The children's clinic keeps asking us for a left hand for kids who have a palm and a working wrist but no fingers. I'd like us to make a wrist-driven prosthetic hand: the child bends the wrist down, the fingers and thumb close, and when she relaxes it opens again. It's for school and play. She should be able to hold a ball or a toy block of about 50 g, and grasp a full 330 ml bottle (350 g, 56 mm across). Figure on twenty a year, each one adjusted to its child.

Take this girl as the base size: palm 42 mm wide and 20 mm thick, ending 50 mm ahead of the wrist joint; wrist 38 mm wide; forearm about 50 mm. She bends the wrist 50° down and 30° back, and with the whole hand gripping she can push about 1.6 N·m at a full fist. Please keep it under 120 g, within 145 mm from wrist joint to fingertip so it doesn't dwarf her other hand, and within 100 mm up the forearm. Expect sweat, rain and up to 40 °C. No metal against the skin. The therapist has to set when each digit starts to close, on the child, with a screwdriver. Anything that breaks must be replaceable on its own with hand tools.

Materials and bought parts should stay under €40 a hand, and there's no tooling budget. We have the usual rehab workshop: lathe, mill, laser cutter, resin and filament printers, thermoforming oven, sewing machine. Outside we can buy mouldings, castings, sheet metal, powder prints and standard hardware.

The designer's answer:

**What the wrist can give**

The only power is 1.6 N·m at the wrist and about 50° of downward bend. Every digit has to go from open to a fist within that angle, with some left over. The bottle weighs 0.35 × 9.81 = 3.4 N. It's also 56 mm across, so it tests the fingers' reach more than their strength.

**Carrying the motion across the wrist**

Rods from forearm to fingers would close the hand and push it open again. But she also bends the wrist 30° back, some 24° beyond the open position. On an arm of about 20 mm that is 8 mm of push, driven into fingers already on their stops. A line that only pulls goes slack there instead. So each digit gets a 0.9 mm braided nylon line to close it and a 1.8 mm elastic to open it.

One line with balance bars would share the pull evenly. Slack taken out of one digit would then pass to the others, though, and the therapist must set each by itself. I choose five separate lines, but their price stays open: a digit that is blocked alone stops the wrist and can take the whole effort, which the printed knuckle and thumb pins don't stand yet.

The lines pass the wrist about 19 mm above its axis. Their arm falls from about 20 mm open to 14.5 mm at a full fist, with a mean of 17.4 mm. Each line then carries 1.6 / (5 × 0.0145) = 22 N, or 110 N for all five, and together they put 55 N on each wrist pivot.

**Two joints on one line**

A finger has a link with 23 mm between pivots and a fingertip bent 34° at its end. The line's mean arm is 5 mm at the knuckle and 4.3 mm at the middle joint. From 6° back to 41° forward the wrist draws 17.4 × 0.82 = 14.3 mm, which bends both joints by 14.3 / 9.3 = 1.54 rad, or 88°.

At 22 N the knuckle gets 110 N·mm and the middle joint, with 3.8 mm of arm left at full bend, 84 N·mm. While a finger is still straight the wrist is open, and the same effort puts only 1.6 / (5 × 0.02) = 16 N in its line. Less the elastic, that leaves (16 × 5 − 8) / 59 = 1.2 N at the finger's end. Because one line works both joints, the finger wraps round what it meets. The elastic is tied at about 2 N and lies 4.1 mm above the pivots, so it opens a joint with 8 N·mm.

**When the thumb arrives**

The thumb uses the same link and fingertip, on a hinge tipped 30° so that it closes toward the index finger. Its line is set 4.1 mm slack, so it starts late and lands on the index finger in an empty fist. On a bottle it would still arrive before the fingers and push the bottle away. Letting its screw out by 3 mm cures that, but the thumb then no longer reaches the index finger. She can't turn a screw between toys, so the hand is delivered in that setting, and the ball and block must be tested in it.

**Holding on to the child**

To bend the hand, her palm pushes down on whatever closes the underside of the shell. With the strap centred 30.5 mm ahead of the wrist, that is 1600 / 30.5 = 52 N. At a full fist 52 × sin 41° = 34 N of it points toward the elbow, which brings each wrist pivot to about (110 + 34) / 2 = 72 N. The strap is two halves of hook-and-loop tape, each held by two screws and lapped by 38 mm, so it adjusts to her.

The palm shell is 55 mm wide inside and about 4 mm thick at the crown. A 2 mm foam pad lines it and ends in wings over the screw heads. The gauntlet reaches 88.5 mm up the forearm, with slots for 51 mm tape and its own 3 mm pad. The forearm strap is cut at fitting.

**Pivots beside the skin**

The gauntlet's ears stand 41.2 mm apart round a 38 mm wrist, which leaves 1.6 mm a side. An M4 pan head is about 3 mm high and would press on her. A printed pin can have a thin head sunk flush in the ear, so the pivots at the wrist, and those in the palm, are printed snap pins.

They are PETG, since their prongs strain 1.5 to 2 % as they snap and PLA would crack. At the wrist the palm runs on 1.9 mm of solid journal, at 72 / (1.9 × 5.6) = 7 MPa. The prongs beyond it only hold a cap on.

The five pins between links and fingertips are steel. A digit snagged alone can take the whole effort, 1.6 / 0.0145 = 110 N. A printed pin there bears 16 MPa at 22 N, so it would see 16 × 110 / 22 = 80 MPa, and PETG breaks near 50. The cords leave no room for a thicker one. A bought stainless pin, 4 mm thick and 10 mm long, is pressed into both cheeks of the fingertip and turns in the link. Over the 8 mm between the middles of the cheeks, 110 N bends it with 110 × 8 / 4 = 220 N·mm. That is 220 / 6.3 = 35 MPa, and soft stainless steel yields near 200.

**Setting five lines with a screwdriver**

Each line is tied to a square pin that slides in a block on top of the gauntlet. An M3 × 20 screw draws the pin back by up to 6.4 mm or lets it out by 4.6 mm, and locks by its own friction. The block slides into a dovetail groove that is closed at the front, so the lines hold it in place. A clip behind it keeps it there when they are slack.

**Twenty hands, each a different size**

Even a €2,000 mould for one piece would add €100 to each of a year's twenty hands. So the shells, digits, caps, tensioner and clip are filament-printed in PLA, which is cheap and stiff.

Printing direction shapes the pieces. The palm stands rim down and the gauntlet stands as an arch, both on supports. Links lie on their underside, and fingertips on a back made flat for it. Pins lie flat so that their prongs bend along the strands. The block stands on its rear face, so its channels need no support. Pads are cut from self-adhesive foam and strap halves from tape.

Bought parts are five M3 screws, four 2.5 × 6 strap screws, five steel finger pins, cord, elastic and five soft sleeves for the tips.

**Threading, assembly and repair**

1. Ream each fingertip's pin holes to 3.97 mm, press a steel pin through them and the link, then pin the digits into the palm.
2. Thread elastics and lines. Both turn up a shaft behind the knuckle and follow one channel over the palm. Its bed is convex all the way, so a taut line meets no edge.
3. Screw in the strap halves and stick the palm pad over their screws.
4. Push the wrist pins out from inside and snap on the caps.
5. Load the tensioner, slide it in, add the clip, and tie each line with its pin at mid travel, the thumb's with 4.1 mm of slack. Then let the thumb's screw out by 3 mm.
6. Stick in the gauntlet pad and stretch the sleeves over the five tips.

To change a finger, its cords are untied and the knuckle pin's barbs are squeezed from a slot under the palm. The finger pin is driven out with a 3 mm punch and used again. Only the broken piece is reprinted.

**Check against the brief**

- **Full 330 ml bottle:** missed for a smooth one. The fingers don't close round 56 mm and hold it by friction, which I estimate must be 0.4 to 0.5. Bare PLA gives about 0.3, so all five tips wear soft sleeves. These should help, and need a test before the hand can be released. If a full wet bottle still slips, longer fingers have to be worked out within the 145 − 129 = 16 mm left; the model doesn't have them.
- **50 g ball and block:** to be tested. They weigh 0.5 N, against about 1.2 N at the end of a straight finger. How small a toy the hand holds with the thumb short of the index finger has to be worked out first.
- **Wrist travel:** met for the fingers, which are shut at 41° of the 50° available, and 30° back only slackens the lines. Missed for the thumb as delivered: its extra 3 mm takes 3 / 14.5 = 0.21 rad, or 12°, so it would land at 53°. Its line needs a new path that suits both bottle and fist.
- **Mass:** to be weighed on the first hand. I estimate 112 g, of which the five sleeves are 2.5 g and the five steel finger pins 5 g. Against 120 g that is too close for an estimate, and the pads and straps aren't in it. They must be added, and any excess taken out of the shells.
- **Length:** met, with 129 mm from wrist to fingertip and 88.5 mm up the forearm.
- **Fit:** met for this girl. The pad's wings leave about 44 mm at the screws and 42.6 mm at their upper edge for a 42 mm palm. There are 41.2 mm at the wrist, and 53 to 56 mm toward the rear of the gauntlet for the forearm. Her 20 mm palm thickness has about 22 mm between pad and strap, and her 50 mm length has 58 mm. Only her size is drawn; every other child's has yet to be.
- **No metal on the skin:** met. Foam covers the strap screws, and the other screws and the steel finger pins are outside.
- **Setting each digit:** met, by 6.4 mm in and 4.6 mm out. The thumb, delivered 3 mm out, has 9.4 mm in and 1.6 mm out left.
- **Sweat, rain and 40 °C:** to be tested on the foam and tape, and on the PLA under load, which may creep. PLA softens near 60 °C, so the hand must not lie in a hot car.
- **Single-piece repair:** met. The steel finger pins are driven out whole with a punch, where snap pins would leave only 0.2 mm beside their barbs and might have to be cut out. A new link or fingertip also means retying its cords.
- **€40 and no tooling:** not costed, so materials and bought parts must be priced before release. Printing, printed pivots and cut tape serve it, and nothing needs a mould.

Weak spots remain. The grip lasts only while the wrist stays bent. One digit snagged alone can see far more than 22 N. Its steel pin stands 110 N, but its printed parts could break in play at that pull. A split knuckle pin, bent by about the same 220 N·mm, would see 220 / 3.1 = 71 MPa, so the knuckle and thumb pins must be redrawn in steel. A digit must then be tested at 110 N and whatever else breaks made stronger, at some cost in mass. PLA slackens its grip on a pressed pin with time and heat, so the steel pins' hold needs a test at 40 °C. The small barbs hold less if the printer rounds their corners, so each pin should be tugged after assembly. The tape's hold at 52 N also needs a test.

design.py (build123d, millimetres) builds the pieces and their assembly, and ends with product, the parts list, where each made piece names the folder of its shop programs. Its other words: bodies: what moves as one, the first standing still; joins: how the copies of a body hold; joints: a tree, each at 0 in the pose drawn; holds_by: the pair that keeps a setting, or hand, or load; lifted: off the floor for this move; stops: copies that meet at the end of a range; couples: gears, screws, belts and cables; cables: drawn only; order: each copy with the way it comes from, and how far; show: about six seconds of the product at work; yearly: how many are made in a year; spec: the ratings, loads, sizes and flows of such a product; drives: what moves each axis; tools: tool points with their payload. Part 1 of 2:

FILE: design.py
from functools import cache
from math import atan2, cos, degrees, pi, radians, sin, tan

from build123d import *


# Axes. The palm's and the gauntlet's origin is on their rim, under the wrist axis.
WRIST_Z = 8
WRIST_BACK = 6.1  # the open hand's sleeved fingertips just clear the table on which the gauntlet stands
KNUCKLE_Y, KNUCKLE_Z = 70, 6
FINGER_PITCH = 14
FINGER_X = [FINGER_PITCH * k for k in (1.5, 0.5, -0.5, -1.5)]
LINK_LENGTH = 23
TIP_REST = 10  # an open fingertip droops so far
THUMB_AT = (39, 32.3, 9)
THUMB_ROLL, THUMB_RISE = 30, 7  # rolled so that it closes toward the index finger
DIGIT_RANGE = 90
WRIST_OPEN, WRIST_SHUT = WRIST_BACK - 30, 46.7  # from 30 back, which the wearer's wrist limits, to the closed fist
WRIST_LEVER, KNUCKLE_LEVER, MIDDLE_LEVER = 17.4, 5, 4.3  # mean arms of a flexor line: the wrist draws 14.3 mm, which bends both joints of a finger by 88 degrees
CURL = WRIST_LEVER / (KNUCKLE_LEVER + MIDDLE_LEVER)  # degrees at each finger joint for one at the wrist
LINE_PULL = 22.2  # newtons in one line at full bend
# The thumb's line is set 4.1 slack, so that an empty fist ends with the thumb on the index finger.
# The hand is drawn so, but delivered with that line's screw let out 3 more, for a bottle: the thumb then starts at 22 degrees of wrist, after the fingers have landed at 19.
THUMB_CURL = 59.2 / WRIST_SHUT  # its mean ratio

# Digit joints
JOINT_R, JOINT_GAP = 6, 0.4
BORE, PIN_D, PIN_FLAT = 4.5, 4.1, 3.4
TONGUE_W, SLOT_W = 5.2, 5.8
HEAD_W = 5.6
BARB, BARB_L, BARB_LAND = 0.35, 1, 0.5  # the land is one strand wide, so that a barb prints to its full height
BARB_ROOM = 0.3  # between a barb's square back and its ledge when the pin's head is seated
SLIT_L, PRONG_T = 7.2, 1.3  # a prong strains 1.5 % as it snaps, and its tip takes 0.43 of the 0.75 that the slit leaves it
CATCH = BORE - 2 * BARB  # across the straight ledges of the last hole that a pin passes, behind which its barbs spread
SNUG = 0.1  # on a face of a pin, where it doesn't turn
FINGER_PIN_D, FINGER_PIN_L, FINGER_PIN_FIT = 4, 10, 3.97  # a steel pin, and the reamed holes in the fingertip into which it is pressed
PLAY = 0.2
LEAD_IN = 0.3
ELASTIC_D, LINE_D = 1.8, 0.9
TUNNEL_W, TUNNEL_R = ELASTIC_D + 2 * PLAY, 0.8  # a rounded square, whole layers high, in which the elastic slides
TUNNEL_Z = 4.1  # the elastic, above the pivots

# Proximal link: y along it from the knuckle axis
LINK_W, LINK_FRONT_W = 11.2, 10
LINK_SHOULDER = 6.6
LUG_L, LUG_Z = 4, 9
RIDGE_Z = 7.1
GROOVE_W = 2.2  # both cords turn round the knuckle in this groove, clear of the palm's stop bar
# As a finger wraps, its line has an arm of 5.1 at the knuckle and 3.8 at the middle joint, so the knuckle leads.
KNUCKLE_PULLEY_R, KNUCKLE_PULLEY_Z, MIDDLE_PULLEY_R = 4, -0.7, 3.3
LINE_LIP, LIP_R = (17.5, -2.8), 0.8  # keeps the line near the middle joint, with an arm of 3.8 left at full bend
LINE_TUNNEL, LINE_ROOF_Z = (8, 16.5), 0.3

# Fingertip: y along it from the middle joint
WING = (-4.5, 7.5)
NAIL_FOLD, PAD_FOLD, PAD_NECK = (21.6, 5.7), (20.3, -6), (26.9, -10.8)
TIP_AT, TIP_R, TIP_BEND = (31.3, -7.7), 5.5, 34
TIP_PLAN = [(-7, 10.4), (12, 10), (38, 7.2)]  # y, width
TIP_EDGE = 1
BACK_SLOPE = degrees(atan2(WING[1] - NAIL_FOLD[1], NAIL_FOLD[0] - WING[0]))
FORK_ROOF, NOTCH_END, NOTCH_W = 3.2, 6.2, 2.6  # the notch gives the elastic room over the link's tongue
WINDOW, WINDOW_W = (7.8, 18.8), 5.4
ELASTIC_BAR, BAR_D = (15.2, 4.2), 2.4
LINE_BAR, POCKET_Z = (12, -3.4), -0.3
COVER_WALL = 0.5

# Palm: y, half width, height, fullness of the arch
PALM_ROWS = [(5.8, 30.5, 28.5, 4), (17, 30.9, 29.6, 3.6), (27, 31.8, 30.6, 3.2), (38, 32.3, 30.7, 3), (48, 31.6, 28.9, 3),
             (56, 30.2, 25, 3.1), (62, 28.6, 19.8, 3.3), (67, 26.6, 14, 3.6)]
PALM_ROOM = [(5, 25.6, 24.8, 3.8), (17, 26.2, 25.7, 3.5), (27, 27.1, 26.4, 3.2), (38, 27.5, 26.4, 3), (47, 27, 24.7, 2.9),
             (53, 26, 22, 2.9), (58, 24.8, 18.2, 3)]  # leaves 1.5 or more under every cord bed
EAR_R = 8
PALM_EAR = (25.2, 29.8)
EAR_SWEEP = [(1.4, 15.85), (4, 15.8), (6.4, 16.6)]  # y, z of the curve from an ear's top into the palm
BLOCK_HALF, BAR_Z, BAR_EDGE = 27, 15.2, 0.6  # knuckle block, and the stop bar over its slots
SHAFT = (-8.5, -4)  # cord shaft behind a knuckle
KNUCKLE_SEAT, PUSH_SLOT_W = 25.6, 3.4
LONG_HEAD = 2.6
THUMB_FORK_W, THUMB_FORK_L = 15, 16
THUMB_GUSSET = (-3.5, 5)  # where the fork's front face begins to flare, and by how much
THUMB_SHAFT_Y, THUMB_SHAFT_D, THUMB_SHAFT_L = -7, 4.4, 12
BRIDGE_Y, BRIDGE_SIDE = (5.8, 14.2), [(26.5, 20), (19, 30.2), (8, 31.8)]  # the cord bridge at the wrist: its faces, and x, z of half its outline
BRIDGE_EDGE = 0.7
BRIDGE_RAMP = [(13.8, 1.1), (16.2, 1.7), (18.6, 2), (21, 2.2)]  # y, and how far the bridge's outline has sunk there as it runs out into the dome
THUMB_GUIDE = (14, 25, 9.5, 31.5, 30.2)  # x from, x to, y from, y to, top
VALLEY_R = (2.1, 1.1)  # between the two outer shafts of each side: at its ends and at its waist
SMALL_HOLE = 2
CROWN_HOLE_Y, SHOULDER_HOLE = 38, (28, 15.5, 21.5)
STRAP_SCREW_Y, STRAP_SCREW_Z, STRAP_PILOT_D = (14.5, 46.5), 6, 2
STRAP_SEAT, STRAP_LAND = 25.7, (3.5, 5.7, 1.8)  # a flat land, level with the wall at the rear screw: its radius, and radius and depth where it has run out
STRAP_LEAN = 10  # the seats face down so far that a straight driver passes under the opposite rim
RIM_HOLES = [(28.6, 12), (29, 23), (29.9, 41), (28.6, 52), (14, 60.5), (0, 60.5)]  # for lacing on a leather palm

# Cord ways. A finger's bed is one convex curve from the bridge's rear face to the knuckle's shaft, so a taut line lies on it all the way.
GUIDES = [(7.8, 28), (0, 28.1), (-7.8, 28), (-15.6, 27), (15.6, 27.2)]  # x, z of the tunnels' rear mouths, index to thumb
GUIDE_H, GUIDE_RISE, GUIDE_L = 3, 6, 14  # a finger's tunnel: its height, and slope and length of the straight bed through it
CHANNEL_W, CHANNEL_R = 3.8, 1.1
CHANNEL_ROWS = [(33, 1.8), (43, 1.7), (52, 1.6), (59.5, 1.6)]  # y, depth
SHAFT_LIP_R, SHAFT_DIVE = 5, 76  # the bed rolls into the shaft until it is steeper than the line
MOUTH_R, BAR_LIP_R, BAR_LIP_W = 0.8, 1.5, 3.4  # on the tunnels' rear mouths, and under the stop bars where the elastics turn
THUMB_WAY = [(31.5, 31.6, 10), (30, 28.5, 16.5), (25.6, 25.8, 24.2), (19.9, 21.4, 27.6), (16.4, 14.2, 27.7)]  # its axis, from the shaft to the bridge
THUMB_WAY_D = 3.4  # for elastic and line side by side
THUMB_EYE, THUMB_EYE_R = [(20.4, 22.2), (16.8, 18.6), (15.5, 14.6), (17, 14.6), (18.4, 18)], 0.8  # where its elastic comes out: corners, and the radius round them

# Gauntlet: rows as for the palm
CUFF_ROWS = [(1, 24.7, 28.5, 5.5), (-12, 25.1, 23.7, 2.9), (-25, 26.8, 24, 2.5), (-38, 28.7, 24.3, 2.3), (-51, 30.5, 24.6, 2.2), (-64, 31.6, 24.9, 2.15),
             (-77, 32, 25, 2.15), (-90, 31.8, 24.8, 2.1)]
CUFF_SIDE, CUFF_CROWN = 4, 3.5
CUFF_LIP = 0.8  # rounds the edge that lies on the wearer's wrist
CUFF_EAR = (20.6, 24.9)
CUFF_FRONT = [(0, 15.7), (-7.5, 16.8), (-15.8, 31)]  # y, z: the edge flows out of the ears' tops
CUFF_REAR, CUFF_HEEL_R = [(-88.5, 3), (-82.5, 15), (-79.5, 28)], 5
STRAP_SLOTS = [((23.6, -20, 12.8), (28.6, -71.5, 12), 28), ((26, -22, 5.4), (31.6, -75, 4.8), 6)]  # ends and lean; for 51 mm hook-and-loop tape
STRAP_SLOT_W = 2.6
DECK_HALF, DECK_Z, DECK_NOSE, DECK_REAR, DECK_BLEND = 13.2, 26.4, (-14, -36), -86, 2
DOVETAIL_W, DOVETAIL_H, DOVETAIL_ANGLE = 17.4, 3, 60
GROOVE_Z = DECK_Z - DOVETAIL_H

WRIST_PIN_D, WRIST_PIN_FLAT = 5.6, 1.9  # its one flat, from the axis
WRIST_BORE, WRIST_SEAT_D = WRIST_PIN_D + 2 * PLAY, WRIST_PIN_D + 2 * SNUG  # it runs in the palm and is pushed into the gauntlet
WRIST_HEAD_W, WRIST_HEAD_H, WRIST_HEAD_T = 7.6, WRIST_PIN_FLAT + WRIST_PIN_D / 2, 1.2
WRIST_SLIT_L, WRIST_SLIT_W = 6.6, (2.3, 2.8)  # at its root and at its mouth
WRIST_BARB, WRIST_BARB_L = 0.35, 1  # a prong strains 2 % as the cap snaps on
WRIST_ROOT_R = 1  # where the prongs leave the journal
CAP_T, CAP_EDGE, CAP_RECESS, CAP_HOLE = 4, 2.6, 8.6, 4.8
CAP_FLOOR = CAP_T - WRIST_BARB_L - SNUG

# Tensioner
BOX_FRONT, BOX_L, BOX_W, BOX_H = -30, 29, 30.6, 7
BOX_WALL = 3  # under the screw heads
BOX_REAR = BOX_FRONT - BOX_L
SLIDER_PITCH, SLIDER_W, SLIDER_OUT = 5.9, 4.5, 5.4
SLIDER_L = 25  # tied at mid travel: its screw takes up 6.4, or lets out 4.6 with two diameters of thread left
SLIDER_X = [SLIDER_PITCH * k for k in (1, 0, -1, -2, 2)]
SLIDER_Z = DECK_Z + BOX_H / 2
EYE_AT, EYE_L, EYE_W = 3, 2.6, 2
EYE_GROOVE_W, EYE_GROOVE_DEEP = 1.2, 1  # sinks the line's loop, so that it follows the eye into the channel
SCREW_D, SCREW_L, SCREW_CLEAR = 3, 20, 3.4  # M3, which locks itself against the line's pull
PILOT_D, PILOT_DEPTH, TAP_DEPTH = 2.5, 19.4, 18
CLIP_L, CLIP_BAR_W, CLIP_BAR_L, CLIP_T = 21.2, 23, 2.4, 2.8
CLIP_BASE, CLIP_GAP, CLIP_GRIP_W, CLIP_GRIP_H = 3.6, 5.3, 3.2, 1.5  # the grip stays under a driver in the middle screw
CLIP_BARB, CLIP_BARB_L, CLIP_BARB_H = 0.6, 8.6, 1.8
CLIP_RAMP = 35  # on both ends of a barb, so that a thumb pushes the clip in and out

# Lining. The gauntlet's slots stay empty: the forearm strap is cut when the hand is fitted to its wearer.
# The palm strap is two halves of double-sided hook-and-loop tape, which are drawn tight round the wearer's palm and lapped.
STRAP_W, STRAP_T, STRAP_BEND, STRAP_LAP = 25, 1.5, 1.5, 38  # it runs between the screws, clear of the driver
STRAP_SAG = 1  # below the rim, where the fingertips of a full fist press on it
STRAP_INNER, STRAP_OUTER = (-1, STRAP_T - STRAP_SAG), (1, -STRAP_SAG)  # the side on which each half is screwed, and the height of its underside
STRAP_Y = sum(STRAP_SCREW_Y) / 2
STRAP_SCREW_D, STRAP_SCREW_L, STRAP_HEAD_D = 2.5, 6, 5
STRAP_HEAD_T = (STRAP_HEAD_D - STRAP_SCREW_D) / 2
STRAP_HOLE, STRAP_EDGE, STRAP_SINK = 2.6, 2 * STRAP_SCREW_D, 0.3  # the flat heads are drawn so far below the tape's face
STRAP_TAB_W = STRAP_SCREW_Y[1] - STRAP_SCREW_Y[0] + 2 * STRAP_EDGE
STRAP_CORNER = 3
# A pad's arcs: flat, then radius and angle of each, from the crown outward. The palm's runs down both sides and ends in wings over the strap's tabs and screws.
PALM_PAD = dict(thickness=2, length=24, arcs=[(2, 40, 12), (2.1, 16, 40), (2, 6, 38)], wing=(2.9, 8.8, STRAP_TAB_W))  # wing: flat before it, height, length
PALM_PAD_AT = (0, STRAP_Y, 26.5)
CUFF_PAD = dict(thickness=3, length=38, arcs=[(3, 24, 42)])
CUFF_PAD_AT, CUFF_PAD_DIP = (0, -55, 21.1), 1  # the crown falls toward the wrist

# Places
PALM = Pos(0, 0, WRIST_Z) * Rot(WRIST_BACK, 0, 0) * Pos(0, 0, -WRIST_Z)
THUMB_ROOT = Pos(THUMB_AT) * Rot(0, 0, -90) * Rot(0, THUMB_ROLL, 0) * Rot(THUMB_RISE, 0, 0)
FINGER_ROOTS = [Pos(x, KNUCKLE_Y, KNUCKLE_Z) for x in FINGER_X]
LINKS = [PALM * root for root in (*FINGER_ROOTS, THUMB_ROOT)]
MIDDLE_JOINT = Pos(0, LINK_LENGTH, 0) * Rot(-TIP_REST, 0, 0)
TIPS = [link * MIDDLE_JOINT for link in LINKS]
DIGITS = ["index", "middle", "ring", "little", "thumb"]
THUMB_SEAT, THUMB_CATCH = THUMB_FORK_W / 2 - LONG_HEAD, THUMB_FORK_W / 2 - BARB_L - BARB_ROOM
KNUCKLE_CHEEK = (FINGER_PITCH - SLOT_W) / 2  # half the wall between the middle and ring fingers
WRIST_PINS = {side: Plane((side * (CUFF_EAR[0] + WRIST_HEAD_T), 0, WRIST_Z), (-side, 0, 0), (0, 1, 0)).location for side in (1, -1)}  # flats toward the elbow
STRAP_SEATS = {side: Pos(side * STRAP_SEAT, 0, STRAP_SCREW_Z) * Rot(0, -side * (90 + STRAP_LEAN), 0) for side in (1, -1)}  # z points out of the seat
STRAP_SCREWS = [seat * Pos(0, y, 0) for seat in STRAP_SEATS.values() for y in STRAP_SCREW_Y]
LOW, HIGH = (Align.CENTER, Align.CENTER, Align.MIN), (Align.CENTER, Align.CENTER, Align.MAX)


def across(y):
    """The plane across the hand at y, with x to the right and z up; it extrudes toward -y."""
    return Plane.XZ.offset(-y)


def slab(x0, x1, y0, y1, z0, z1):
    return Solid.make_box(x1 - x0, y1 - y0, z1 - z0, Plane((x0, y0, z0)))


def arch(half, high, full):
    """Points over an arch from right to left. full: 2 is an ellipse, 4 is square in the shoulders."""
    turns = [pi * k / 16 for k in range(17)]
    reach = [(abs(cos(t)) ** full + abs(sin(t)) ** full) ** (-1 / full) for t in turns]
    return [(half * r * cos(t), round(high * r * sin(t), 6)) for t, r in zip(turns, reach)]


def vault(rows, below=0):
    """A smooth solid through arches that stand on z = 0, or so far below."""
    with BuildPart() as body:
        for y, half, high, full in rows:
            with BuildSketch(Plane((0, y, -below), (1, 0, 0), (0, -1, 0))):
                with BuildLine():
                    curve = Spline(*arch(half, high + below, full), tangents=((0, 1), (0, -1)))
                    Line(curve @ 1, curve @ 0)
                make_face()
        loft()
    return body.part


@cache
def palm_dome():
    return vault(PALM_ROWS)


def channel_plane(finger):
    """The upright plane of a finger's cord way; its x runs from the tunnel's rear mouth toward the knuckle's shaft."""
    mouth = Vector(GUIDES[finger][0], BRIDGE_Y[0])
    along = Vector(FINGER_X[finger], KNUCKLE_Y + sum(SHAFT) / 2) - mouth
    return Plane(mouth, along, along.cross(Vector(0, 0, 1)))


def on_dome(x, y):
    """Point and normal on the back of the palm."""
    return max(palm_dome().find_intersection_points(Axis((x, y, 0), (0, 0, 1))), key=lambda hit: hit[0].Z)


@cache
def channel_bed(finger):
    """The bed in its plane: straight through the tunnel, over the dome, round the lip and down into the shaft."""
    plane, rise = channel_plane(finger), Vector(1, 0).rotate(Axis.Z, GUIDE_RISE)
    mouth, points = Vector(0, GUIDES[finger][1] - GUIDE_H / 2), []
    for y, depth in CHANNEL_ROWS:
        run = (y - BRIDGE_Y[0]) / plane.x_dir.Y
        point, normal = on_dome(plane.origin.X + run * plane.x_dir.X, y)
        points.append((run, point.Z - depth / normal.Z))
    fall = degrees(atan2(normal.dot(plane.x_dir), normal.Z))
    with BuildLine(mode=Mode.PRIVATE):
        straight = Line(mouth - rise, mouth + rise * GUIDE_L)
        crown = Spline(straight @ 1, *points, tangents=(rise, Vector(1, 0).rotate(Axis.Z, -fall)))
        lip = JernArc(crown @ 1, crown % 1, SHAFT_LIP_R, fall - SHAFT_DIVE)
        dive = Line(lip @ 1, lip @ 1 + (lip % 1) * 5)
    return [straight, crown, lip, dive]


def trough(finger):
    """What is cut away for a channel and its tunnel, which share one bed."""
    plane, bed = channel_plane(finger), channel_bed(finger)
    start, end = bed[0] @ 0, bed[-1] @ 1
    eaves = [start + (0, GUIDE_H) + (bed[0] % 0) * run for run in (BRIDGE_Y[1] - BRIDGE_Y[0] + 0.6, 0)]
    with BuildPart() as body:
        with BuildSketch():
            with BuildLine():
                add(bed)
                roof = Line(*eaves)
                Line(roof @ 1, start)
                Polyline(end, (end.X + 1, end.Y), (end.X + 1, 40), (eaves[0].X, 40), roof @ 0)
            make_face()
        extrude(amount=CHANNEL_W / 2, both=True)
        fillet([body.edges().sort_by_distance(edge @ 0.5 + (0, 0, side * CHANNEL_W / 2))[0] for edge in (*bed, roof) for side in (1, -1)], CHANNEL_R)
    return plane * body.part


@cache
def thumb_way():
    """The axis of the thumb's cord way: one curve up its shaft, through its guide and through the bridge."""
    x, z = GUIDES[-1]
    rear = Vector(0, -1, 0).rotate(Axis.X, GUIDE_RISE / 2)
    return Edge.make_spline([*map(Vector, THUMB_WAY), Vector(x, BRIDGE_Y[0], z) + rear], [THUMB_ROOT.z_axis.direction, rear])


def seams(part, body):
    """The edges along which an added body meets a part's vault."""
    skin = part.faces().filter_by(GeomType.BSPLINE).sort_by(SortBy.AREA)[-1]
    return [edge for edge in skin.edges() if body.distance_to(edge @ 0.5) < 0.001]


def bore(d, x0, x1):
    """A pivot bore along x with a lead-in at both mouths."""
    r = d / 2
    with BuildPart() as body:
        with BuildSketch():
            Polygon((x0 - 0.1, 0), (x1 + 0.1, 0), (x1 + 0.1, r + LEAD_IN + 0.1), (x1 - LEAD_IN, r), (x0 + LEAD_IN, r), (x0 - 0.1, r + LEAD_IN + 0.1), align=None)
        revolve(axis=Axis.X)
    return body.part


def catch(x0, x1, below=PIN_FLAT / 2, above=PIN_FLAT / 2):
    """The square hole for a pin's neck, entered at x1. The barbs ride over its two ledges in y; its faces in z bear both prongs on edge."""
    with BuildPart() as body:
        for x, wider in ((x0 - 0.1, 0), (x1 - PLAY, 0), (x1 + 0.1, LEAD_IN)):
            with BuildSketch(Plane.YZ.offset(x)):
                with Locations((0, (above - below) / 2)):
                    Rectangle(CATCH + 2 * wider, below + above + 2 * (SNUG + wider))
        loft(ruled=True)
    return body.part


def dovetail(y, wider, high=DOVETAIL_H):
    """The dovetail's section at y, standing on z = 0, so much wider on each side than the groove."""
    lean = 1 / tan(radians(DOVETAIL_ANGLE))
    foot = DOVETAIL_W / 2 + DOVETAIL_H * lean + wider
    with BuildSketch(across(y)) as section:
        Polygon((-foot, 0), (foot, 0), (foot - high * lean, high), (high * lean - foot, high), align=None)
    return section.sketch


def clip_barbs(play=0):
    """The clip's two barbs, or with play their pockets; y counts from the prongs' tips."""
    root = -2
    ramp = (CLIP_BARB - root) / tan(radians(CLIP_RAMP))
    rows = [(0, root), (-ramp, CLIP_BARB), (ramp - CLIP_BARB_L, CLIP_BARB), (-CLIP_BARB_L, root)]
    with BuildPart() as body:
        loft([dovetail(y, wider + play, CLIP_BARB_H + play) for y, wider in rows], ruled=True)
    return body.part


def bridge_outline(y, sunk=0):
    with BuildSketch(across(y)) as section:
        with Locations((0, -sunk)):
            Polygon(*BRIDGE_SIDE, *[(-x, z) for x, z in BRIDGE_SIDE[::-1]], align=None)
        fillet(section.vertices().group_by(Axis.Y)[-1], 40)
        fillet(section.vertices().group_by(Axis.Y)[1], 7)
    return section.sketch


def make_palm():
    # knuckle block, thumb fork, cord bridge and the thumb's cord guide, which are blended into the dome
    with BuildPart() as knuckles:
        with BuildSketch(across(KNUCKLE_Y)) as section:
            Rectangle(2 * BLOCK_HALF, BAR_Z, align=(Align.CENTER, Align.MIN))
            fillet(section.vertices().group_by(Axis.Y)[-1], 4.5)
        extrude(amount=10)
        fillet(knuckles.faces().sort_by(Axis.Y)[-1].edges().sort_by(Axis.Z)[1:], BAR_EDGE)
        with BuildSketch(Plane.YZ):
            with Locations((KNUCKLE_Y, KNUCKLE_Z)):
                Circle(JOINT_R)
        extrude(amount=BLOCK_HALF, both=True)
    with BuildPart() as fork:
        half, (flare_y, flare) = THUMB_FORK_W / 2, THUMB_GUSSET
        with BuildSketch(Plane.YZ):
            Polygon((0, LUG_Z), (-THUMB_FORK_L, LUG_Z), (-THUMB_FORK_L, -13), (-9.5, -13), (-JOINT_R - JOINT_GAP, -JOINT_R), (0, -JOINT_R), align=None)
            Circle(JOINT_R)
        extrude(amount=THUMB_FORK_W, both=True)
        with BuildSketch():
            Polygon((half, 10), (-half, 10), (-half, flare_y), (-half - flare, -THUMB_FORK_L), (half, -THUMB_FORK_L), align=None)
        extrude(amount=20, both=True, mode=Mode.INTERSECT)
        fillet([e for e in fork.edges().group_by(Axis.Z)[-1] if abs(e.center().X) > half - 1], 1)
    with BuildPart() as bridge:
        extrude(bridge_outline(BRIDGE_Y[1]), amount=BRIDGE_Y[1] - BRIDGE_Y[0])
        fillet([e for f in bridge.faces().filter_by(Plane.XZ) for e in f.edges() if e.center().Z > 23], BRIDGE_EDGE)
    with BuildPart() as guide:
        add(slab(*THUMB_GUIDE[:4], 18, THUMB_GUIDE[4]))
        fillet(guide.edges().filter_by_position(Axis.Z, 19, 40), 3.5)
    with BuildPart() as thumb_shaft:
        Cylinder(THUMB_SHAFT_D / 2, THUMB_SHAFT_L, align=LOW)
        fillet(thumb_shaft.edges().sort_by(Axis.Z)[-1], 2)

    with BuildPart() as palm:
        add(palm_dome())
        fillet(palm.faces().sort_by(Axis.Y)[0].edges().sort_by(Axis.Z)[-1], 0.8)
        for body, blend in ((guide.part, 2.5), (knuckles.part, 1.5), (THUMB_ROOT * fork.part, 2)):
            add(body)
            fillet(seams(palm.part, body), blend)
        loft([bridge_outline(*row) for row in BRIDGE_RAMP])
        add(bridge.part)
        for finger in range(4):
            add(trough(finger), mode=Mode.SUBTRACT)
        add(vault(PALM_ROOM, 1), mode=Mode.SUBTRACT)
        add(slab(20, 60, 10, 60, -20, 0), mode=Mode.SUBTRACT)

        # wrist ears
        for x in (PALM_EAR[0], -PALM_EAR[1]):
            with BuildSketch(Plane.YZ.offset(x)):
                with Locations((0, WRIST_Z)):
                    Circle(EAR_R)
                with BuildLine():
                    ThreePointArc(*EAR_SWEEP)
                    Polyline(EAR_SWEEP[2], (9, EAR_SWEEP[2][1] - 3), (9, 0), (0, 0), EAR_SWEEP[0])
                make_face()
            extrude(amount=PALM_EAR[1] - PALM_EAR[0])
            add(Pos(0, 0, WRIST_Z) * bore(WRIST_BORE, x, x + PALM_EAR[1] - PALM_EAR[0]), mode=Mode.SUBTRACT)

        # room for the caps and for the gauntlet's ears
        for side in (1, -1):
            with Locations(Pos(side * PALM_EAR[1], 0, WRIST_Z) * Rot(0, side * 90, 0)):
                Cylinder(EAR_R + JOINT_GAP, CAP_T, align=LOW, mode=Mode.SUBTRACT)
        with Locations(Pos(0, 0, WRIST_Z) * Rot(0, 90, 0)):
            Cylinder(EAR_R + JOINT_GAP, 2 * PALM_EAR[0], mode=Mode.SUBTRACT)

        # finger slots, with a cord shaft behind the stop bar
        roof = JOINT_R + JOINT_GAP
        for root in FINGER_ROOTS:
            add(root * slab(-SLOT_W / 2, SLOT_W / 2, SHAFT[0] + 1.5, 10, -10, roof), mode=Mode.SUBTRACT)
            with BuildSketch(Plane(root)):
                with Locations((0, sum(SHAFT) / 2)):
                    RectangleRounded(SLOT_W, SHAFT[1] - SHAFT[0], 1.4)
            extrude(amount=20, both=True, mode=Mode.SUBTRACT)

        # a waisted valley parts the dome from the stop bar between the two outer shafts of each side
        ends = [on_dome(x, KNUCKLE_Y + sum(SHAFT) / 2)[0] for x in (FINGER_X[1] + CHANNEL_W / 2, FINGER_X[0] - CHANNEL_W / 2)]
        valley, run = Plane(ends[0], ends[1] - ends[0], (0, 1, 0)), (ends[1] - ends[0]).length
        with BuildSketch(valley):
            with BuildLine():
                waist = ThreePointArc((0, VALLEY_R[0]), (run / 2, VALLEY_R[1]), (run, VALLEY_R[0]))
                Polyline(waist @ 1, (run, 0), (0, 0), waist @ 0)
            make_face()
        mirror(revolve(axis=Axis(valley.origin, valley.x_dir), mode=Mode.SUBTRACT), about=Plane.YZ, mode=Mode.SUBTRACT)

        # knuckle pins: bore, head seats, and the slot from below in which their barbs catch
        with Locations((0, KNUCKLE_Y, KNUCKLE_Z)):
            with PolarLocations(0, 2):
                add([bore(BORE, FINGER_X[1], KNUCKLE_SEAT), catch(PUSH_SLOT_W / 2, KNUCKLE_CHEEK)], mode=Mode.SUBTRACT)
            add(slab(-PUSH_SLOT_W / 2, PUSH_SLOT_W / 2, -3.4, 3.4, -10, 2.6), mode=Mode.SUBTRACT)
        for side in (1, -1):
            with BuildSketch(Plane.YZ.offset(side * KNUCKLE_SEAT)):
                with Locations((KNUCKLE_Y, KNUCKLE_Z)):
                    Rectangle(HEAD_W + 2 * PLAY, PIN_FLAT + 2 * PLAY)
            extrude(amount=side * 4, mode=Mode.SUBTRACT)

        # thumb slot, cord shaft, bore and pin seats
        add(THUMB_ROOT * slab(-SLOT_W / 2, SLOT_W / 2, THUMB_SHAFT_Y, 10, -14, roof), mode=Mode.SUBTRACT)
        add(THUMB_ROOT * Pos(0, THUMB_SHAFT_Y, 0) * thumb_shaft.part, mode=Mode.SUBTRACT)
        with Locations(THUMB_ROOT * Rot(0, 0, 180)):
            add([bore(BORE, 0, THUMB_FORK_W / 2), catch(-THUMB_CATCH, -SLOT_W / 2)], mode=Mode.SUBTRACT)
            for side, seat in ((1, THUMB_SEAT), (-1, THUMB_CATCH)):
                with Locations((side * THUMB_FORK_W / 2, 0, 0)):
                    Box(THUMB_FORK_W - 2 * seat, HEAD_W + 2 * PLAY, PIN_FLAT + 3 * PLAY, mode=Mode.SUBTRACT)

        # the stop bars are rounded underneath
        with BuildSketch(*[Plane(root * Plane.YZ.location) for root in (*FINGER_ROOTS, THUMB_ROOT * Pos(0, THUMB_SHAFT_Y + THUMB_SHAFT_D / 2 - SHAFT[1], 0))]):
            with Locations((SHAFT[1] + BAR_LIP_R - 0.05, roof + BAR_LIP_R - 0.05)):
                Rectangle(2 * BAR_LIP_R, BAR_LIP_R + 1, align=Align.MAX)
                Circle(BAR_LIP_R, mode=Mode.SUBTRACT)
        extrude(amount=BAR_LIP_W / 2, both=True, mode=Mode.SUBTRACT)

        # the thumb's way is one bore, with an eye on top for its elastic; all five rear mouths are rounded
        with BuildSketch(Plane(thumb_way() @ 0, z_dir=thumb_way() % 0)):
            Circle(THUMB_WAY_D / 2)
        sweep(path=thumb_way(), mode=Mode.SUBTRACT)
        with BuildSketch(Plane.XY.offset(THUMB_WAY[-1][2])):
            Polygon(*THUMB_EYE, align=None)
            offset(amount=THUMB_EYE_R)
        extrude(amount=10, mode=Mode.SUBTRACT)
        rear = palm.faces().filter_by(across(BRIDGE_Y[0])).filter_by(lambda face: len(face.inner_wires()) == len(GUIDES))[0]
        fillet([edge for mouth in rear.inner_wires() for edge in mouth.edges()], MOUTH_R)

        # strap screws: low lands, faced level with the wall under the strap's tabs, and pilot holes; three spare holes for another way of strapping
        with Locations(*STRAP_SCREWS):
            Cone(STRAP_LAND[1], STRAP_LAND[0], STRAP_LAND[2], align=HIGH)
            CounterSinkHole(STRAP_PILOT_D / 2, STRAP_PILOT_D / 2 + LEAD_IN, 2 * STRAP_SCREW_L, 90)
        with Locations(*[seat * Pos(0, STRAP_Y, 0) for seat in STRAP_SEATS.values()]):
            Box(3 * STRAP_EDGE, STRAP_TAB_W + 2 * PLAY, STRAP_T, align=LOW, mode=Mode.SUBTRACT)
        for side in (1, -1):
            with Locations(Pos(side * SHOULDER_HOLE[0], *SHOULDER_HOLE[1:]) * Rot(0, side * 55, 0)):
                Cylinder(SMALL_HOLE / 2, 14, mode=Mode.SUBTRACT)
        with Locations((0, CROWN_HOLE_Y, 30)):
            Cylinder(SMALL_HOLE / 2, 10, mode=Mode.SUBTRACT)
        with Locations(*sorted({(side * x, y, 0) for x, y in RIM_HOLES for side in (1, -1)})):
            Cylinder(SMALL_HOLE / 2, 8, mode=Mode.SUBTRACT)
    return palm.part


def make_gauntlet():
    with BuildPart() as deck:
        for z, wider in ((DECK_Z - 8, 6), (DECK_Z - 4, 1.8), (DECK_Z, 0)):
            half = DECK_HALF + wider
            with BuildSketch(Plane.XY.offset(z)):
                with BuildLine():
                    Spline((half, DECK_NOSE[1]), (0.7 * half, DECK_NOSE[0] - 9 + wider * 0.7), (0, DECK_NOSE[0] - 2 + wider), (-0.7 * half, DECK_NOSE[0] - 9 + wider * 0.7),
                           (-half, DECK_NOSE[1]), tangents=((0, 1), (0, -1)))
                    Polyline((-half, DECK_NOSE[1]), (-half, DECK_REAR), (half, DECK_REAR), (half, DECK_NOSE[1]))
                make_face()
        loft()
        fillet(deck.edges().group_by(Axis.Z)[-1].sort_by(Axis.Y)[1:], 1.5)

    with BuildPart() as cuff:
        add(vault(CUFF_ROWS))
        add(deck.part)
        fillet(ShapeList(seams(cuff.part, deck.part)).sort_by(Axis.Y)[1:], DECK_BLEND)
        add(vault([(y, half - CUFF_SIDE, high - CUFF_CROWN, full) for y, half, high, full in CUFF_ROWS], 1), mode=Mode.SUBTRACT)

        # both ends are swept back, clear of the wrist and of the forearm
        with BuildSketch(Plane.YZ):
            for edge, beyond in ((CUFF_FRONT, 10), (CUFF_REAR, -100)):
                with BuildLine():
                    ThreePointArc(*edge)
                    Polyline(edge[2], (beyond, edge[2][1]), (beyond, -1), (edge[0][0], -1), edge[0])
                make_face()
        extrude(amount=40, both=True, mode=Mode.SUBTRACT)
        front = cuff.faces().filter_by(GeomType.CYLINDER).sort_by(Axis.Y)[-1]
        fillet(front.edges().sort_by(SortBy.LENGTH)[2:], CUFF_LIP)
        heels = cuff.faces().filter_by(Plane.XZ).group_by(Axis.Y)[0]
        fillet([heel.edges().sort_by(Axis.Z)[-1] for heel in heels], CUFF_HEEL_R)

        # two strap slots along each side, square to the wall
        for front, rear, lean in STRAP_SLOTS:
            along = Vector(front) - Vector(rear)
            with BuildSketch(Plane(Vector(rear) + along / 2, x_dir=along, z_dir=along.cross(Vector(0, 0, 1).rotate(Axis.Y, -lean)))):
                SlotCenterToCenter(along.length, STRAP_SLOT_W)
            slot = extrude(amount=7, both=True, mode=Mode.SUBTRACT)
            mirror(slot, about=Plane.YZ, mode=Mode.SUBTRACT)

        # ears, faced flat toward the wearer's wrist, with a D-shaped hole and an upright head seat, which hold the wrist pin square over the ear's whole thickness
        for side in (1, -1):
            with Locations(Pos(0, 0, WRIST_Z) * Rot(0, 0, 90 - side * 90)):
                with Locations(Pos(CUFF_EAR[0], 0, 0) * Rot(0, 90, 0)):
                    Cylinder(EAR_R, CUFF_EAR[1] - CUFF_EAR[0], align=LOW)
                    Cone(EAR_R + JOINT_GAP + CUFF_SIDE, EAR_R + JOINT_GAP, CUFF_SIDE, align=HIGH, mode=Mode.SUBTRACT)
            with Locations(WRIST_PINS[side]):
                hole = bore(WRIST_SEAT_D, CUFF_EAR[0] + WRIST_HEAD_T - CUFF_EAR[1], WRIST_HEAD_T)
                add(hole & slab(-10, 10, -10, 10, -WRIST_PIN_FLAT, 10), mode=Mode.SUBTRACT)
                add(slab(0, 2 * WRIST_HEAD_T, -WRIST_HEAD_W / 2 - PLAY, WRIST_HEAD_W / 2 + PLAY, -WRIST_PIN_FLAT, WRIST_SEAT_D / 2), mode=Mode.SUBTRACT)

        # dovetail groove, closed at the front, with pockets under its lips for the clip's barbs
        extrude(Pos(0, 0, GROOVE_Z) * dovetail(BOX_FRONT, 0, DOVETAIL_H + 1), amount=60, mode=Mode.SUBTRACT)
        add(Pos(0, BOX_REAR, GROOVE_Z) * clip_barbs(PLAY), mode=Mode.SUBTRACT)
    return cuff.part


def make_proximal_link():
    ridge = LINK_LENGTH + WING[0] + 2

    # the line's tunnel: a roof from one pulley to the other, and a floor that rises to the lip
    pulleys = [(Vector(0, KNUCKLE_PULLEY_Z), KNUCKLE_PULLEY_R), (Vector(LINK_LENGTH, 0), MIDDLE_PULLEY_R)]
    rear, front = [centre + Vector(0, 0.02 - radius).rotate(Axis.Z, side * 40) for (centre, radius), side in zip(pulleys, (1, -1))]
    eaves = [(LINE_LIP[0], LINE_ROOF_Z), (LINE_TUNNEL[0], LINE_ROOF_Z)]
    with BuildSketch() as floor:
        Polygon((LINE_TUNNEL[0] + LIP_R, -JOINT_R), (LINE_TUNNEL[1] - LIP_R, -JOINT_R), LINE_LIP, align=None)
        offset(amount=LIP_R)

    with BuildPart() as link:
        # rounded body, hollowed in front for the fingertip's cheeks
        for y, width in ((LINK_SHOULDER, LINK_W), (ridge, LINK_FRONT_W)):
            with BuildSketch(across(y)):
                with BuildLine():
                    flank = Spline((width / 2 - 1.2, -JOINT_R), (width / 2, 0), (width / 2 - 0.7, 4.5), (TONGUE_W / 2 + 0.3, RIDGE_Z + 0.3))
                    mirror(about=Plane.YZ)
                    for end in (flank @ 0, flank @ 1):
                        Line(end, (-end.X, end.Y))
                make_face()
        loft()
        with Locations(Pos(0, LINK_LENGTH, 0) * Rot(0, 90, 0)):
            Cylinder(JOINT_R + JOINT_GAP, 2 * LINK_W, mode=Mode.SUBTRACT)
        add(MIDDLE_JOINT * slab(-LINK_W, LINK_W, WING[0], 5, 0, 12), mode=Mode.SUBTRACT)
        add(MIDDLE_JOINT * slab(-LINK_W, LINK_W, 0.05 - JOINT_R - JOINT_GAP, 5, -12, 0), mode=Mode.SUBTRACT)

        # tongues and stop lug
        with BuildSketch(Plane.YZ):
            SlotCenterPoint((LINK_LENGTH / 2, 0), (LINK_LENGTH, 0), 2 * JOINT_R)
            Rectangle(LINK_LENGTH / 2, LUG_Z, align=Align.MIN)
        extrude(amount=TONGUE_W / 2, both=True)

        # saddle from the lug to the ridges
        with BuildSketch(Plane.YZ):
            with BuildLine():
                saddle = Spline((LUG_L - 0.3, LUG_Z + 0.3), (7, 6.9), (11.5, 6.1), (ridge + 0.5, RIDGE_Z + 0.2))
                Polyline(saddle @ 1, (ridge + 0.5, 12), (LUG_L, 12), saddle @ 0)
            make_face()
        extrude(amount=LINK_W, both=True, mode=Mode.SUBTRACT)

        for y, d in ((0, BORE), (LINK_LENGTH, FINGER_PIN_D + 2 * PLAY)):
            add(Pos(0, y, 0) * bore(d, -TONGUE_W / 2, TONGUE_W / 2), mode=Mode.SUBTRACT)

        # tunnels for the elastic and the line, which a groove joins round the back of the knuckle; the line runs over rounded lips
        with BuildSketch(across(LINK_LENGTH + 10)):
            with Locations((0, TUNNEL_Z)):
                RectangleRounded(TUNNEL_W, TUNNEL_W, TUNNEL_R)
        extrude(amount=LINK_LENGTH + 20, mode=Mode.SUBTRACT)
        with BuildSketch(Plane.YZ) as groove:
            Polygon((-10, -10), (LINK_LENGTH + 10, -10), (LINK_LENGTH + 10, -2), (LINK_LENGTH, -2), front, *eaves, rear, (-0.5, 0), (-0.5, 10), (-10, 10), align=None)
            fillet([groove.vertices().sort_by_distance(corner)[0] for corner in eaves], 2)
            for centre, radius in pulleys:
                with Locations(centre):
                    Circle(radius, mode=Mode.SUBTRACT)
            add(floor.sketch, mode=Mode.SUBTRACT)
        extrude(amount=GROOVE_W / 2, both=True, mode=Mode.SUBTRACT)
    return link.part


def tip_blank(grown=0):
    """The fingertip's outer body, or a skin so much larger."""
    nail = Vector(TIP_AT) + Vector(0, TIP_R).rotate(Axis.Z, -TIP_BEND)
    neck = Vector(TIP_AT) + (Vector(PAD_NECK) - Vector(TIP_AT)).normalized() * TIP_R
    heel = (WING[0], (JOINT_R ** 2 - WING[0] ** 2) ** 0.5)
    with BuildPart() as blank:
        with BuildSketch(Plane.YZ):
            with BuildLine():
                Polyline(nail, NAIL_FOLD, WING, heel)
                ThreePointArc(heel, (-JOINT_R, 0), (0, -JOINT_R))
                Polyline((0, -JOINT_R), PAD_FOLD, neck)
                ThreePointArc(neck, (TIP_AT[0] + TIP_R, TIP_AT[1]), nail)
            make_face()
            if grown:
                offset(amount=grown, kind=Kind.INTERSECTION)
        extrude(amount=10, both=True)
        with BuildSketch():
            with BuildLine():
                flank = ThreePointArc(*[(width / 2 + grown, y) for y, width in TIP_PLAN])
                mirror(about=Plane.YZ)
                for end in (flank @ 0, flank @ 1):
                    Line(end, (-end.X, end.Y))
            make_face()
        extrude(amount=20, both=True, mode=Mode.INTERSECT)
        flanks = blank.faces().sort_by(Axis.X)
        fillet(flanks[0].edges() + flanks[-1].edges(), TIP_EDGE + min(grown, 0.2))
    return blank.part


def make_fingertip():
    roof = JOINT_R + JOINT_GAP
    with BuildPart() as tip:
        add(tip_blank())

        # fork, with a hole through both cheeks for the steel pin
        with BuildSketch(Plane.YZ):
            Circle(roof)
            Polygon((-10, -10), (roof, -10), (roof, 0), (FORK_ROOF, 0), (FORK_ROOF, 10), (-10, 10), align=None)
        extrude(amount=SLOT_W / 2, both=True, mode=Mode.SUBTRACT)
        add(bore(FINGER_PIN_FIT, -TIP_PLAN[0][1] / 2, TIP_PLAN[0][1] / 2), mode=Mode.SUBTRACT)

        # window on top for the elastic's knot, pocket below for the line's, each with a tie bar
        with BuildSketch(Plane.XY.offset(1)):
            with Locations((0, sum(WINDOW) / 2)):
                RectangleRounded(WINDOW_W, WINDOW[1] - WINDOW[0], 0.8)
            SlotCenterPoint((0, FORK_ROOF), (0, NOTCH_END - NOTCH_W / 2), NOTCH_W)
        extrude(amount=10, mode=Mode.SUBTRACT)
        add(slab(-WINDOW_W / 2, WINDOW_W / 2, 0, WINDOW[1] - 1, -10, POCKET_Z), mode=Mode.SUBTRACT)

        # a throat from the fork into both, so that neither cord is nipped when the joint is bent
        add(slab(-GROOVE_W / 2, GROOVE_W / 2, 0, WINDOW[0] + 0.6, -5, TUNNEL_Z + TUNNEL_W / 2), mode=Mode.SUBTRACT)
        with BuildSketch(Plane.YZ):
            with Locations(ELASTIC_BAR, LINE_BAR):
                RectangleRounded(BAR_D, BAR_D, 0.7)
        extrude(amount=WINDOW_W / 2 + 0.3, both=True)
    with BuildPart() as level:  # its back lies flat on the printer's bed
        add(tip.part, rotation=(BACK_SLOPE, 0, 0))
    return level.part


def make_tip_sleeve():
    """Bought soft sleeve, stretched over a digit's bent end."""
    mouth = Plane((0, PAD_FOLD[0] - 1.2, PAD_FOLD[1]), z_dir=Vector(0, 1, 0).rotate(Axis.X, -TIP_BEND))
    with BuildPart() as cover:
        add(tip_blank(COVER_WALL))
        split(bisect_by=mouth)
        add(tip_blank(-0.03), mode=Mode.SUBTRACT)
    return cover.part


def split_shank(grip, cheek, below, above):
    """A split shank along -x from under its head, flat below to print lying.
    Its barbs are as wide as the bearing bore, and catch behind the narrower hole in the last cheek."""
    barb, neck, end = BORE / 2, BORE / 2 - BARB - SNUG, -grip - BARB_ROOM - BARB_L
    shoulder, waist = end + BARB_L, cheek + SNUG - grip
    with BuildPart() as shank:
        with BuildSketch():
            Polygon((0, 0), (0, PIN_D / 2), (shoulder, PIN_D / 2), (shoulder, barb), (shoulder - BARB_LAND, barb), (end, neck), (end, 0), align=None)
        revolve(axis=Axis.X)
        add(slab(end, 0, -BORE, BORE, -below, above), mode=Mode.INTERSECT)
        with BuildSketch():
            Polygon((shoulder, neck), (waist, neck), (waist + 1.5, barb), (shoulder, barb), align=None)
            mirror(about=Plane.XZ)
            with Locations((end, 0)):
                SlotOverall(2 * SLIT_L, PIN_D - 2 * PRONG_T)
        extrude(amount=BORE, both=True, mode=Mode.SUBTRACT)
    return shank.part


def long_pin(grip, cheek):
    """A pin in the palm. The line pulls a link up toward its shaft, so the prongs stand side by side and bear on edge."""
    with BuildPart() as pin:
        add(split_shank(grip, cheek, PIN_FLAT / 2, PIN_FLAT / 2))
        with BuildSketch(Plane.YZ):
            RectangleRounded(HEAD_W, PIN_FLAT, 0.6)
        extrude(amount=LONG_HEAD)
    return pin.part


def make_finger_pin():
    """Bought parallel pin along x. Steel, as one snagged digit can take the whole effort: 35 MPa at 110 N."""
    with BuildPart() as pin:
        Cylinder(FINGER_PIN_D / 2, FINGER_PIN_L, rotation=(0, 90, 0))
        chamfer(pin.edges().filter_by(GeomType.CIRCLE), LEAD_IN)
    return pin.part


def make_knuckle_pin():
    return long_pin(KNUCKLE_SEAT - PUSH_SLOT_W / 2, KNUCKLE_CHEEK - PUSH_SLOT_W / 2)


def make_thumb_pin():
    return long_pin(THUMB_SEAT + THUMB_CATCH, THUMB_CATCH - SLOT_W / 2)


def make_wrist_pin():
    """Along -x from under its head. The palm's ear runs on the round side of its solid journal, and its flat bears in the gauntlet.
    The prongs begin beyond the journal, stand clear of the ear's bore and spring across the lines' pull: they only keep the cap on."""
    end = CUFF_EAR[0] + WRIST_HEAD_T - PALM_EAR[1] - PLAY - CAP_T
    root, shoulder, neck = end + WRIST_SLIT_L, end + WRIST_BARB_L, CAP_HOLE / 2 - SNUG
    narrow, wide = (width / 2 for width in WRIST_SLIT_W)
    with BuildPart() as pin:
        with BuildSketch() as shank:
            foot = (root - 0.5, neck)
            Polygon((0, 0), (0, WRIST_PIN_D / 2), (root, WRIST_PIN_D / 2), foot, (shoulder, neck), (shoulder, 0), align=None)
            fillet(shank.vertices().sort_by_distance(foot)[0], WRIST_ROOT_R)
        revolve(axis=Axis.X)

        # the cap's hole is round, so each barb has the neck's radius: its corners pass as soon as its crown does
        for x, over in ((shoulder, WRIST_BARB), (shoulder - BARB_LAND, WRIST_BARB), (end, -SNUG / 2)):
            with BuildSketch(Plane.YZ.offset(x)):
                SlotOverall(CAP_HOLE + 2 * over, 2 * neck)
        loft(ruled=True)

        # the slit widens toward its mouth, so that the prongs taper and bend evenly
        with BuildSketch():
            Polygon((root - narrow, narrow), (end, wide), (end, -wide), (root - narrow, -narrow), align=None)
            with Locations((root - narrow, 0)):
                Circle(narrow)
        extrude(amount=WRIST_PIN_D, both=True, mode=Mode.SUBTRACT)
        split(bisect_by=Plane.XY.offset(-WRIST_PIN_FLAT))
        with BuildSketch(Plane.YZ):
            with Locations((0, WRIST_HEAD_H / 2 - WRIST_PIN_FLAT)):
                RectangleRounded(WRIST_HEAD_W, WRIST_HEAD_H, 0.6)
        extrude(amount=WRIST_HEAD_T)
    return pin.part


def make_wrist_cap():
    with BuildPart() as cap:
        Cylinder(EAR_R, CAP_T, align=LOW)
        fillet(cap.edges().sort_by(Axis.Z)[-1], CAP_EDGE)
        with Locations((0, 0, CAP_T)):
            CounterBoreHole(CAP_HOLE / 2, CAP_RECESS / 2, CAP_T - CAP_FLOOR)
        chamfer(cap.edges().group_by(Axis.Z)[0], LEAD_IN)
    return cap.part


def make_tensioner_block():
    """Origin: the middle of the rear face's lower edge."""
    with BuildPart() as box:
        with BuildSketch(across(BOX_L)):
            RectangleRounded(BOX_W, BOX_H, 1.4, align=(Align.CENTER, Align.MIN))
        extrude(amount=BOX_L)
        extrude(Pos(0, 0, PLAY - DOVETAIL_H) * dovetail(BOX_L, -0.3, DOVETAIL_H - PLAY), amount=BOX_L)
        with BuildSketch(across(BOX_L)):
            with Locations(*[(x, BOX_H / 2) for x in SLIDER_X]):
                Rectangle(SLIDER_W + 2 * PLAY, SLIDER_W + 2 * PLAY)
        extrude(amount=BOX_L - BOX_WALL, mode=Mode.SUBTRACT)
        with Locations(*[Pos(x, 0, BOX_H / 2) * Rot(90, 0, 0) for x in SLIDER_X]):
            Hole(SCREW_CLEAR / 2, BOX_WALL)
        chamfer([e for wire in box.faces().sort_by(Axis.Y)[-1].inner_wires() for e in wire.edges()], LEAD_IN)

        # shallow flutes between the channels
        with BuildSketch(across(BOX_L)):
            with Locations((0, BOX_H + 1.3)), GridLocations(SLIDER_PITCH, 0, len(SLIDER_X) - 1, 1):
                Circle(1.5)
        extrude(amount=BOX_L, mode=Mode.SUBTRACT)
    return box.part


def make_tensioner_pin():
    """Along y from its tapped end."""
    with BuildPart() as slider:
        Box(SLIDER_W, SLIDER_L, SLIDER_W, align=(Align.CENTER, Align.MIN, Align.CENTER))
        chamfer(slider.edges(), LEAD_IN)
        with BuildSketch():
            with Locations((0, SLIDER_L - EYE_AT)):
                RectangleRounded(EYE_W, EYE_L, 0.7)
        extrude(amount=SLIDER_W, both=True, mode=Mode.SUBTRACT)
        with Locations((0, SLIDER_L, SLIDER_W / 2), (0, SLIDER_L, -SLIDER_W / 2)):
            Box(EYE_GROOVE_W, 2 * EYE_AT, 2 * EYE_GROOVE_DEEP, mode=Mode.SUBTRACT)
        with Locations(Rot(90, 0, 0)):
            Hole(PILOT_D / 2, PILOT_DEPTH)  # printed at the core size and tapped M3, as a screw that formed its own thread could split the thin walls
    return slider.part

def make_retention_clip():
    """Origin: on the groove's floor, where the prongs meet the block."""
    half, root = DOVETAIL_W / 2 - PLAY, CLIP_BASE - CLIP_L
    with BuildPart() as clip:
        with BuildSketch():
            Rectangle(2 * half, CLIP_L, align=(Align.CENTER, Align.MAX))
            with Locations((0, -CLIP_L)):
                RectangleRounded(CLIP_BAR_W, CLIP_BAR_L, 0.7, align=(Align.CENTER, Align.MAX))
        extrude(amount=CLIP_T)
        extrude(dovetail(root, -PLAY, CLIP_T), amount=CLIP_L + root)
        add(clip_barbs())
        with BuildSketch():
            with GridLocations(CLIP_GRIP_W + CLIP_GAP, 0, 2, 1):
                RectangleRounded(CLIP_GAP, -2 * root, 1)
        extrude(amount=CLIP_T, mode=Mode.SUBTRACT)

        # thumb grip on the middle prong
        with BuildSketch(Plane.YZ) as grip:
            Polygon((-CLIP_L - 1.5, CLIP_T), (-3.5, CLIP_T), (-6.5, CLIP_T + CLIP_GRIP_H), (root, CLIP_T + CLIP_GRIP_H), align=None)
            fillet(grip.vertices().group_by(Axis.Y)[-1], 3)
        extrude(amount=CLIP_GRIP_W / 2, both=True)
        fillet(clip.edges().filter_by(Plane.YZ).filter_by_position(Axis.Z, CLIP_T + 0.1, 10), 0.8)
    return clip.part


def make_tensioner_screw():
    """Pan head screw, ISO 7045."""
    with BuildPart() as screw:
        Cylinder(2.8, 2.4, align=LOW)
        fillet(screw.edges().sort_by(Axis.Z)[-1], 1.3)
        Cylinder(SCREW_D / 2, SCREW_L, align=HIGH)
        for plane in (Plane.XZ, Plane.YZ):
            with BuildSketch(plane):
                Polygon((-0.5, 0.7), (0.5, 0.7), (1.7, 2.5), (-1.7, 2.5), align=None)
            extrude(amount=0.35, both=True, mode=Mode.SUBTRACT)
    return screw.part


def make_strap_screw():
    """Thread-forming screw with a flat countersunk head and a blunt end, which stays inside the wall. Origin: the top of its head."""
    with BuildPart() as screw:
        Cone(STRAP_SCREW_D / 2, STRAP_HEAD_D / 2, STRAP_HEAD_T, align=HIGH)
        Cylinder(STRAP_SCREW_D / 2, STRAP_SCREW_L, align=HIGH)
        chamfer(screw.edges().sort_by(Axis.Z)[0], LEAD_IN)
        for plane in (Plane.XZ, Plane.YZ):
            with BuildSketch(plane):
                Polygon((-0.3, -1.4), (0.3, -1.4), (1.3, 0), (-1.3, 0), align=None)
            extrude(amount=0.3, both=True, mode=Mode.SUBTRACT)
    return screw.part


def strap_fold(z):
    """For a half of the palm strap whose underside lies at z: x where its fold begins, and the straight tape from the fold's end to the screws."""
    lean, radius = radians(STRAP_LEAN), STRAP_BEND + STRAP_T
    leg = (STRAP_SCREW_Z - z - radius * (1 + sin(lean))) / cos(lean)
    return STRAP_SEAT + leg * sin(lean) - radius * cos(lean), leg


def strap_half(side, z):
    """Hook-and-loop tape across the open side of the palm. One end is free; the other is folded up inside, and widens to a tab for two screws"""
    fold, leg = strap_fold(z)
    seat = Plane(STRAP_SEATS[side] * Pos(0, STRAP_Y, 0) * Rot(0, 0, -side * 90))  # y points up the wall
    hinge = Axis((side * fold, 0, z + STRAP_T + STRAP_BEND), (0, -side, 0))
    wide = degrees((STRAP_EDGE - leg) / (STRAP_BEND + STRAP_T / 2))
    with BuildPart() as strap:
        with BuildSketch(Plane.XY.offset(z)) as band:
            with Locations((side * (fold - STRAP_LAP / 2) / 2, STRAP_Y)):
                Rectangle(fold + STRAP_LAP / 2, STRAP_W)
            fillet(band.vertices().group_by(Axis.X)[0 if side > 0 else -1], STRAP_CORNER)
        extrude(amount=STRAP_T)
        revolve(strap.faces().sort_by(Axis.X)[-1 if side > 0 else 0], hinge, 90 + STRAP_LEAN - wide)
        with BuildSketch(seat) as tab:
            with Locations((0, STRAP_EDGE)):
                Rectangle(STRAP_TAB_W, STRAP_EDGE + leg, align=(Align.CENTER, Align.MAX))
            fillet(tab.vertices().group_by(Axis.Y)[-1], STRAP_CORNER)
            with Locations(*[(y - STRAP_Y, 0) for y in STRAP_SCREW_Y]):
                Circle(STRAP_HOLE / 2, mode=Mode.SUBTRACT)
        extrude(amount=STRAP_T)

        # the tab keeps its width some way into the fold
        with BuildSketch(Plane(seat.location * Pos(0, -leg, STRAP_T / 2) * Rot(90, 0, 0))):
            Rectangle(STRAP_TAB_W, STRAP_T)
        revolve(axis=hinge.reverse(), revolution_arc=wide)
    return strap.part


def make_palm_strap():
    return strap_half(*STRAP_INNER)


def make_palm_strap_flap():
    return strap_half(*STRAP_OUTER)


def pad(thickness, length, arcs, wing=None):
    """A foam sheet curved to a shell's crown; the origin is the middle of its glued face."""
    with BuildPart() as foam:
        with BuildSketch(across(0)):
            with BuildLine():
                for depth in (0, thickness):
                    end, heading = Vector(0, -depth), Vector(1, 0)
                    for flat, radius, angle in arcs:
                        arc = JernArc(Line(end, end + heading * flat) @ 1, heading, radius - depth, -angle)
                        end, heading = arc @ 1, arc % 1
                Line(end, end + heading.rotate(Axis.Z, 90) * thickness)
                mirror(about=Plane.YZ)
            make_face()
        extrude(amount=length / 2, both=True)
        if wing:
            flat, high, long = wing
            with BuildSketch(Plane((end.X, 0, end.Y), (heading.X, 0, heading.Y), (-heading.Y, 0, heading.X))):
                Rectangle(flat, length, align=(Align.MIN, Align.CENTER))
                with Locations((flat + high / 2, 0)):
                    RectangleRounded(high, long, STRAP_CORNER)
            mirror(extrude(amount=thickness), about=Plane.YZ)
    return foam.part


def make_palm_pad():
    return pad(**PALM_PAD)


def make_gauntlet_pad():
    return pad(**CUFF_PAD)


if __name__ == "__main__":
    link, tip, finger_pin, knuckle_pin = make_proximal_link(), make_fingertip(), make_finger_pin(), make_knuckle_pin()
    wrist_pin, cap, slider, screw = make_wrist_pin(), make_wrist_cap(), make_tensioner_pin(), make_tensioner_screw()
    strap_screw, sleeve = make_strap_screw(), make_tip_sleeve()
    sides = [Rot(0, 0, 0), Rot(0, 0, 180)]
    assembly = Compound(children=[
        Pos(0, 0, 0) * make_gauntlet(),  # Gauntlet-1
        PALM * make_palm(),  # Palm-1
        *[place * link for place in LINKS],  # Proximal link
        *[place * Rot(-BACK_SLOPE, 0, 0) * tip for place in TIPS],  # Fingertip
        *[place * finger_pin for place in TIPS],  # Finger pin
        *[PALM * Pos(0, KNUCKLE_Y, KNUCKLE_Z) * side * Pos(KNUCKLE_SEAT, 0, 0) * knuckle_pin for side in sides],  # Knuckle pin
        LINKS[4] * sides[1] * Pos(THUMB_SEAT, 0, 0) * make_thumb_pin(),  # Thumb pin-1
        *[place * sleeve for place in TIPS],  # Tip sleeve
        *[place * wrist_pin for place in WRIST_PINS.values()],  # Wrist pin
        *[side * Pos(PALM_EAR[1] + PLAY, 0, WRIST_Z) * Rot(0, 90, 0) * cap for side in sides],  # Wrist cap
        Pos(0, BOX_REAR, DECK_Z) * make_tensioner_block(),  # Tensioner block-1
        *[Pos(x, BOX_FRONT + SLIDER_OUT - SLIDER_L, SLIDER_Z) * slider for x in SLIDER_X],  # Tensioner pin
        *[Pos(x, BOX_REAR, SLIDER_Z) * Rot(90, 0, 0) * screw for x in SLIDER_X],  # Tensioner screw
        Pos(0, BOX_REAR, GROOVE_Z) * make_retention_clip(),  # Retention clip-1
        PALM * Pos(PALM_PAD_AT) * make_palm_pad(),  # Palm pad-1
        Pos(CUFF_PAD_AT) * Rot(-CUFF_PAD_DIP, 0, 0) * make_gauntlet_pad(),  # Gauntlet pad-1
        PALM * make_palm_strap(),  # Palm strap-1
        PALM * make_palm_strap_flap(),  # Palm strap flap-1
        *[PALM * place * Pos(0, 0, STRAP_T - STRAP_SINK) * strap_screw for place in STRAP_SCREWS],  # Strap screw
    ])


def at(place, *point):
    return [round(v, 3) for v in (place * Pos(*point)).position]


def way(place, *direction):
    return [round(v, 5) for v in (place * Pos(*direction)).position - place.position]


def cord(d, finish, *stretches):
    """A cord through stretches of (body, place, points)."""
    stations = [(body, Vector(at(place, *point))) for body, place, points in stretches for point in points]
    legs = [(b - a).normalized() for (_, a), (_, b) in zip(stations, stations[1:])]
    headings = [(a + b).normalized() for a, b in zip(legs[:1] + legs, legs + legs[-1:])]
    return {"d": d, "finish": finish, "through": [[body, list(point), list(heading)] for (body, point), heading in zip(stations, headings)]}


def hitches(x, y, z, radius, advance):
    """Two turns of a knot round a cord that runs along y."""
    return [(x + radius * sin(k * pi / 2), y + advance * k / 7, z - radius * cos(k * pi / 2)) for k in range(8)]


def in_channel(n, lift, aside, stations):
    """Points so far above a finger's bed and to the thumb's side; stations: (stretch of the bed, share of its length)."""
    bed = channel_bed(n)
    return [channel_plane(n).from_local_coords(bed[k] @ t + (bed[k] % t).rotate(Axis.Z, 90) * lift + (0, 0, aside)) for k, t in stations]


def in_thumb_way(inward, shares):
    """Points in the thumb's way, so far from its axis toward the inside of its bend."""
    spots = [Plane(thumb_way() @ t, z_dir=thumb_way() % t) for t in shares]
    return [spot.origin + (Vector(THUMB_BEND).project_to_plane(spot) - spot.origin).normalized() * inward for spot in spots]
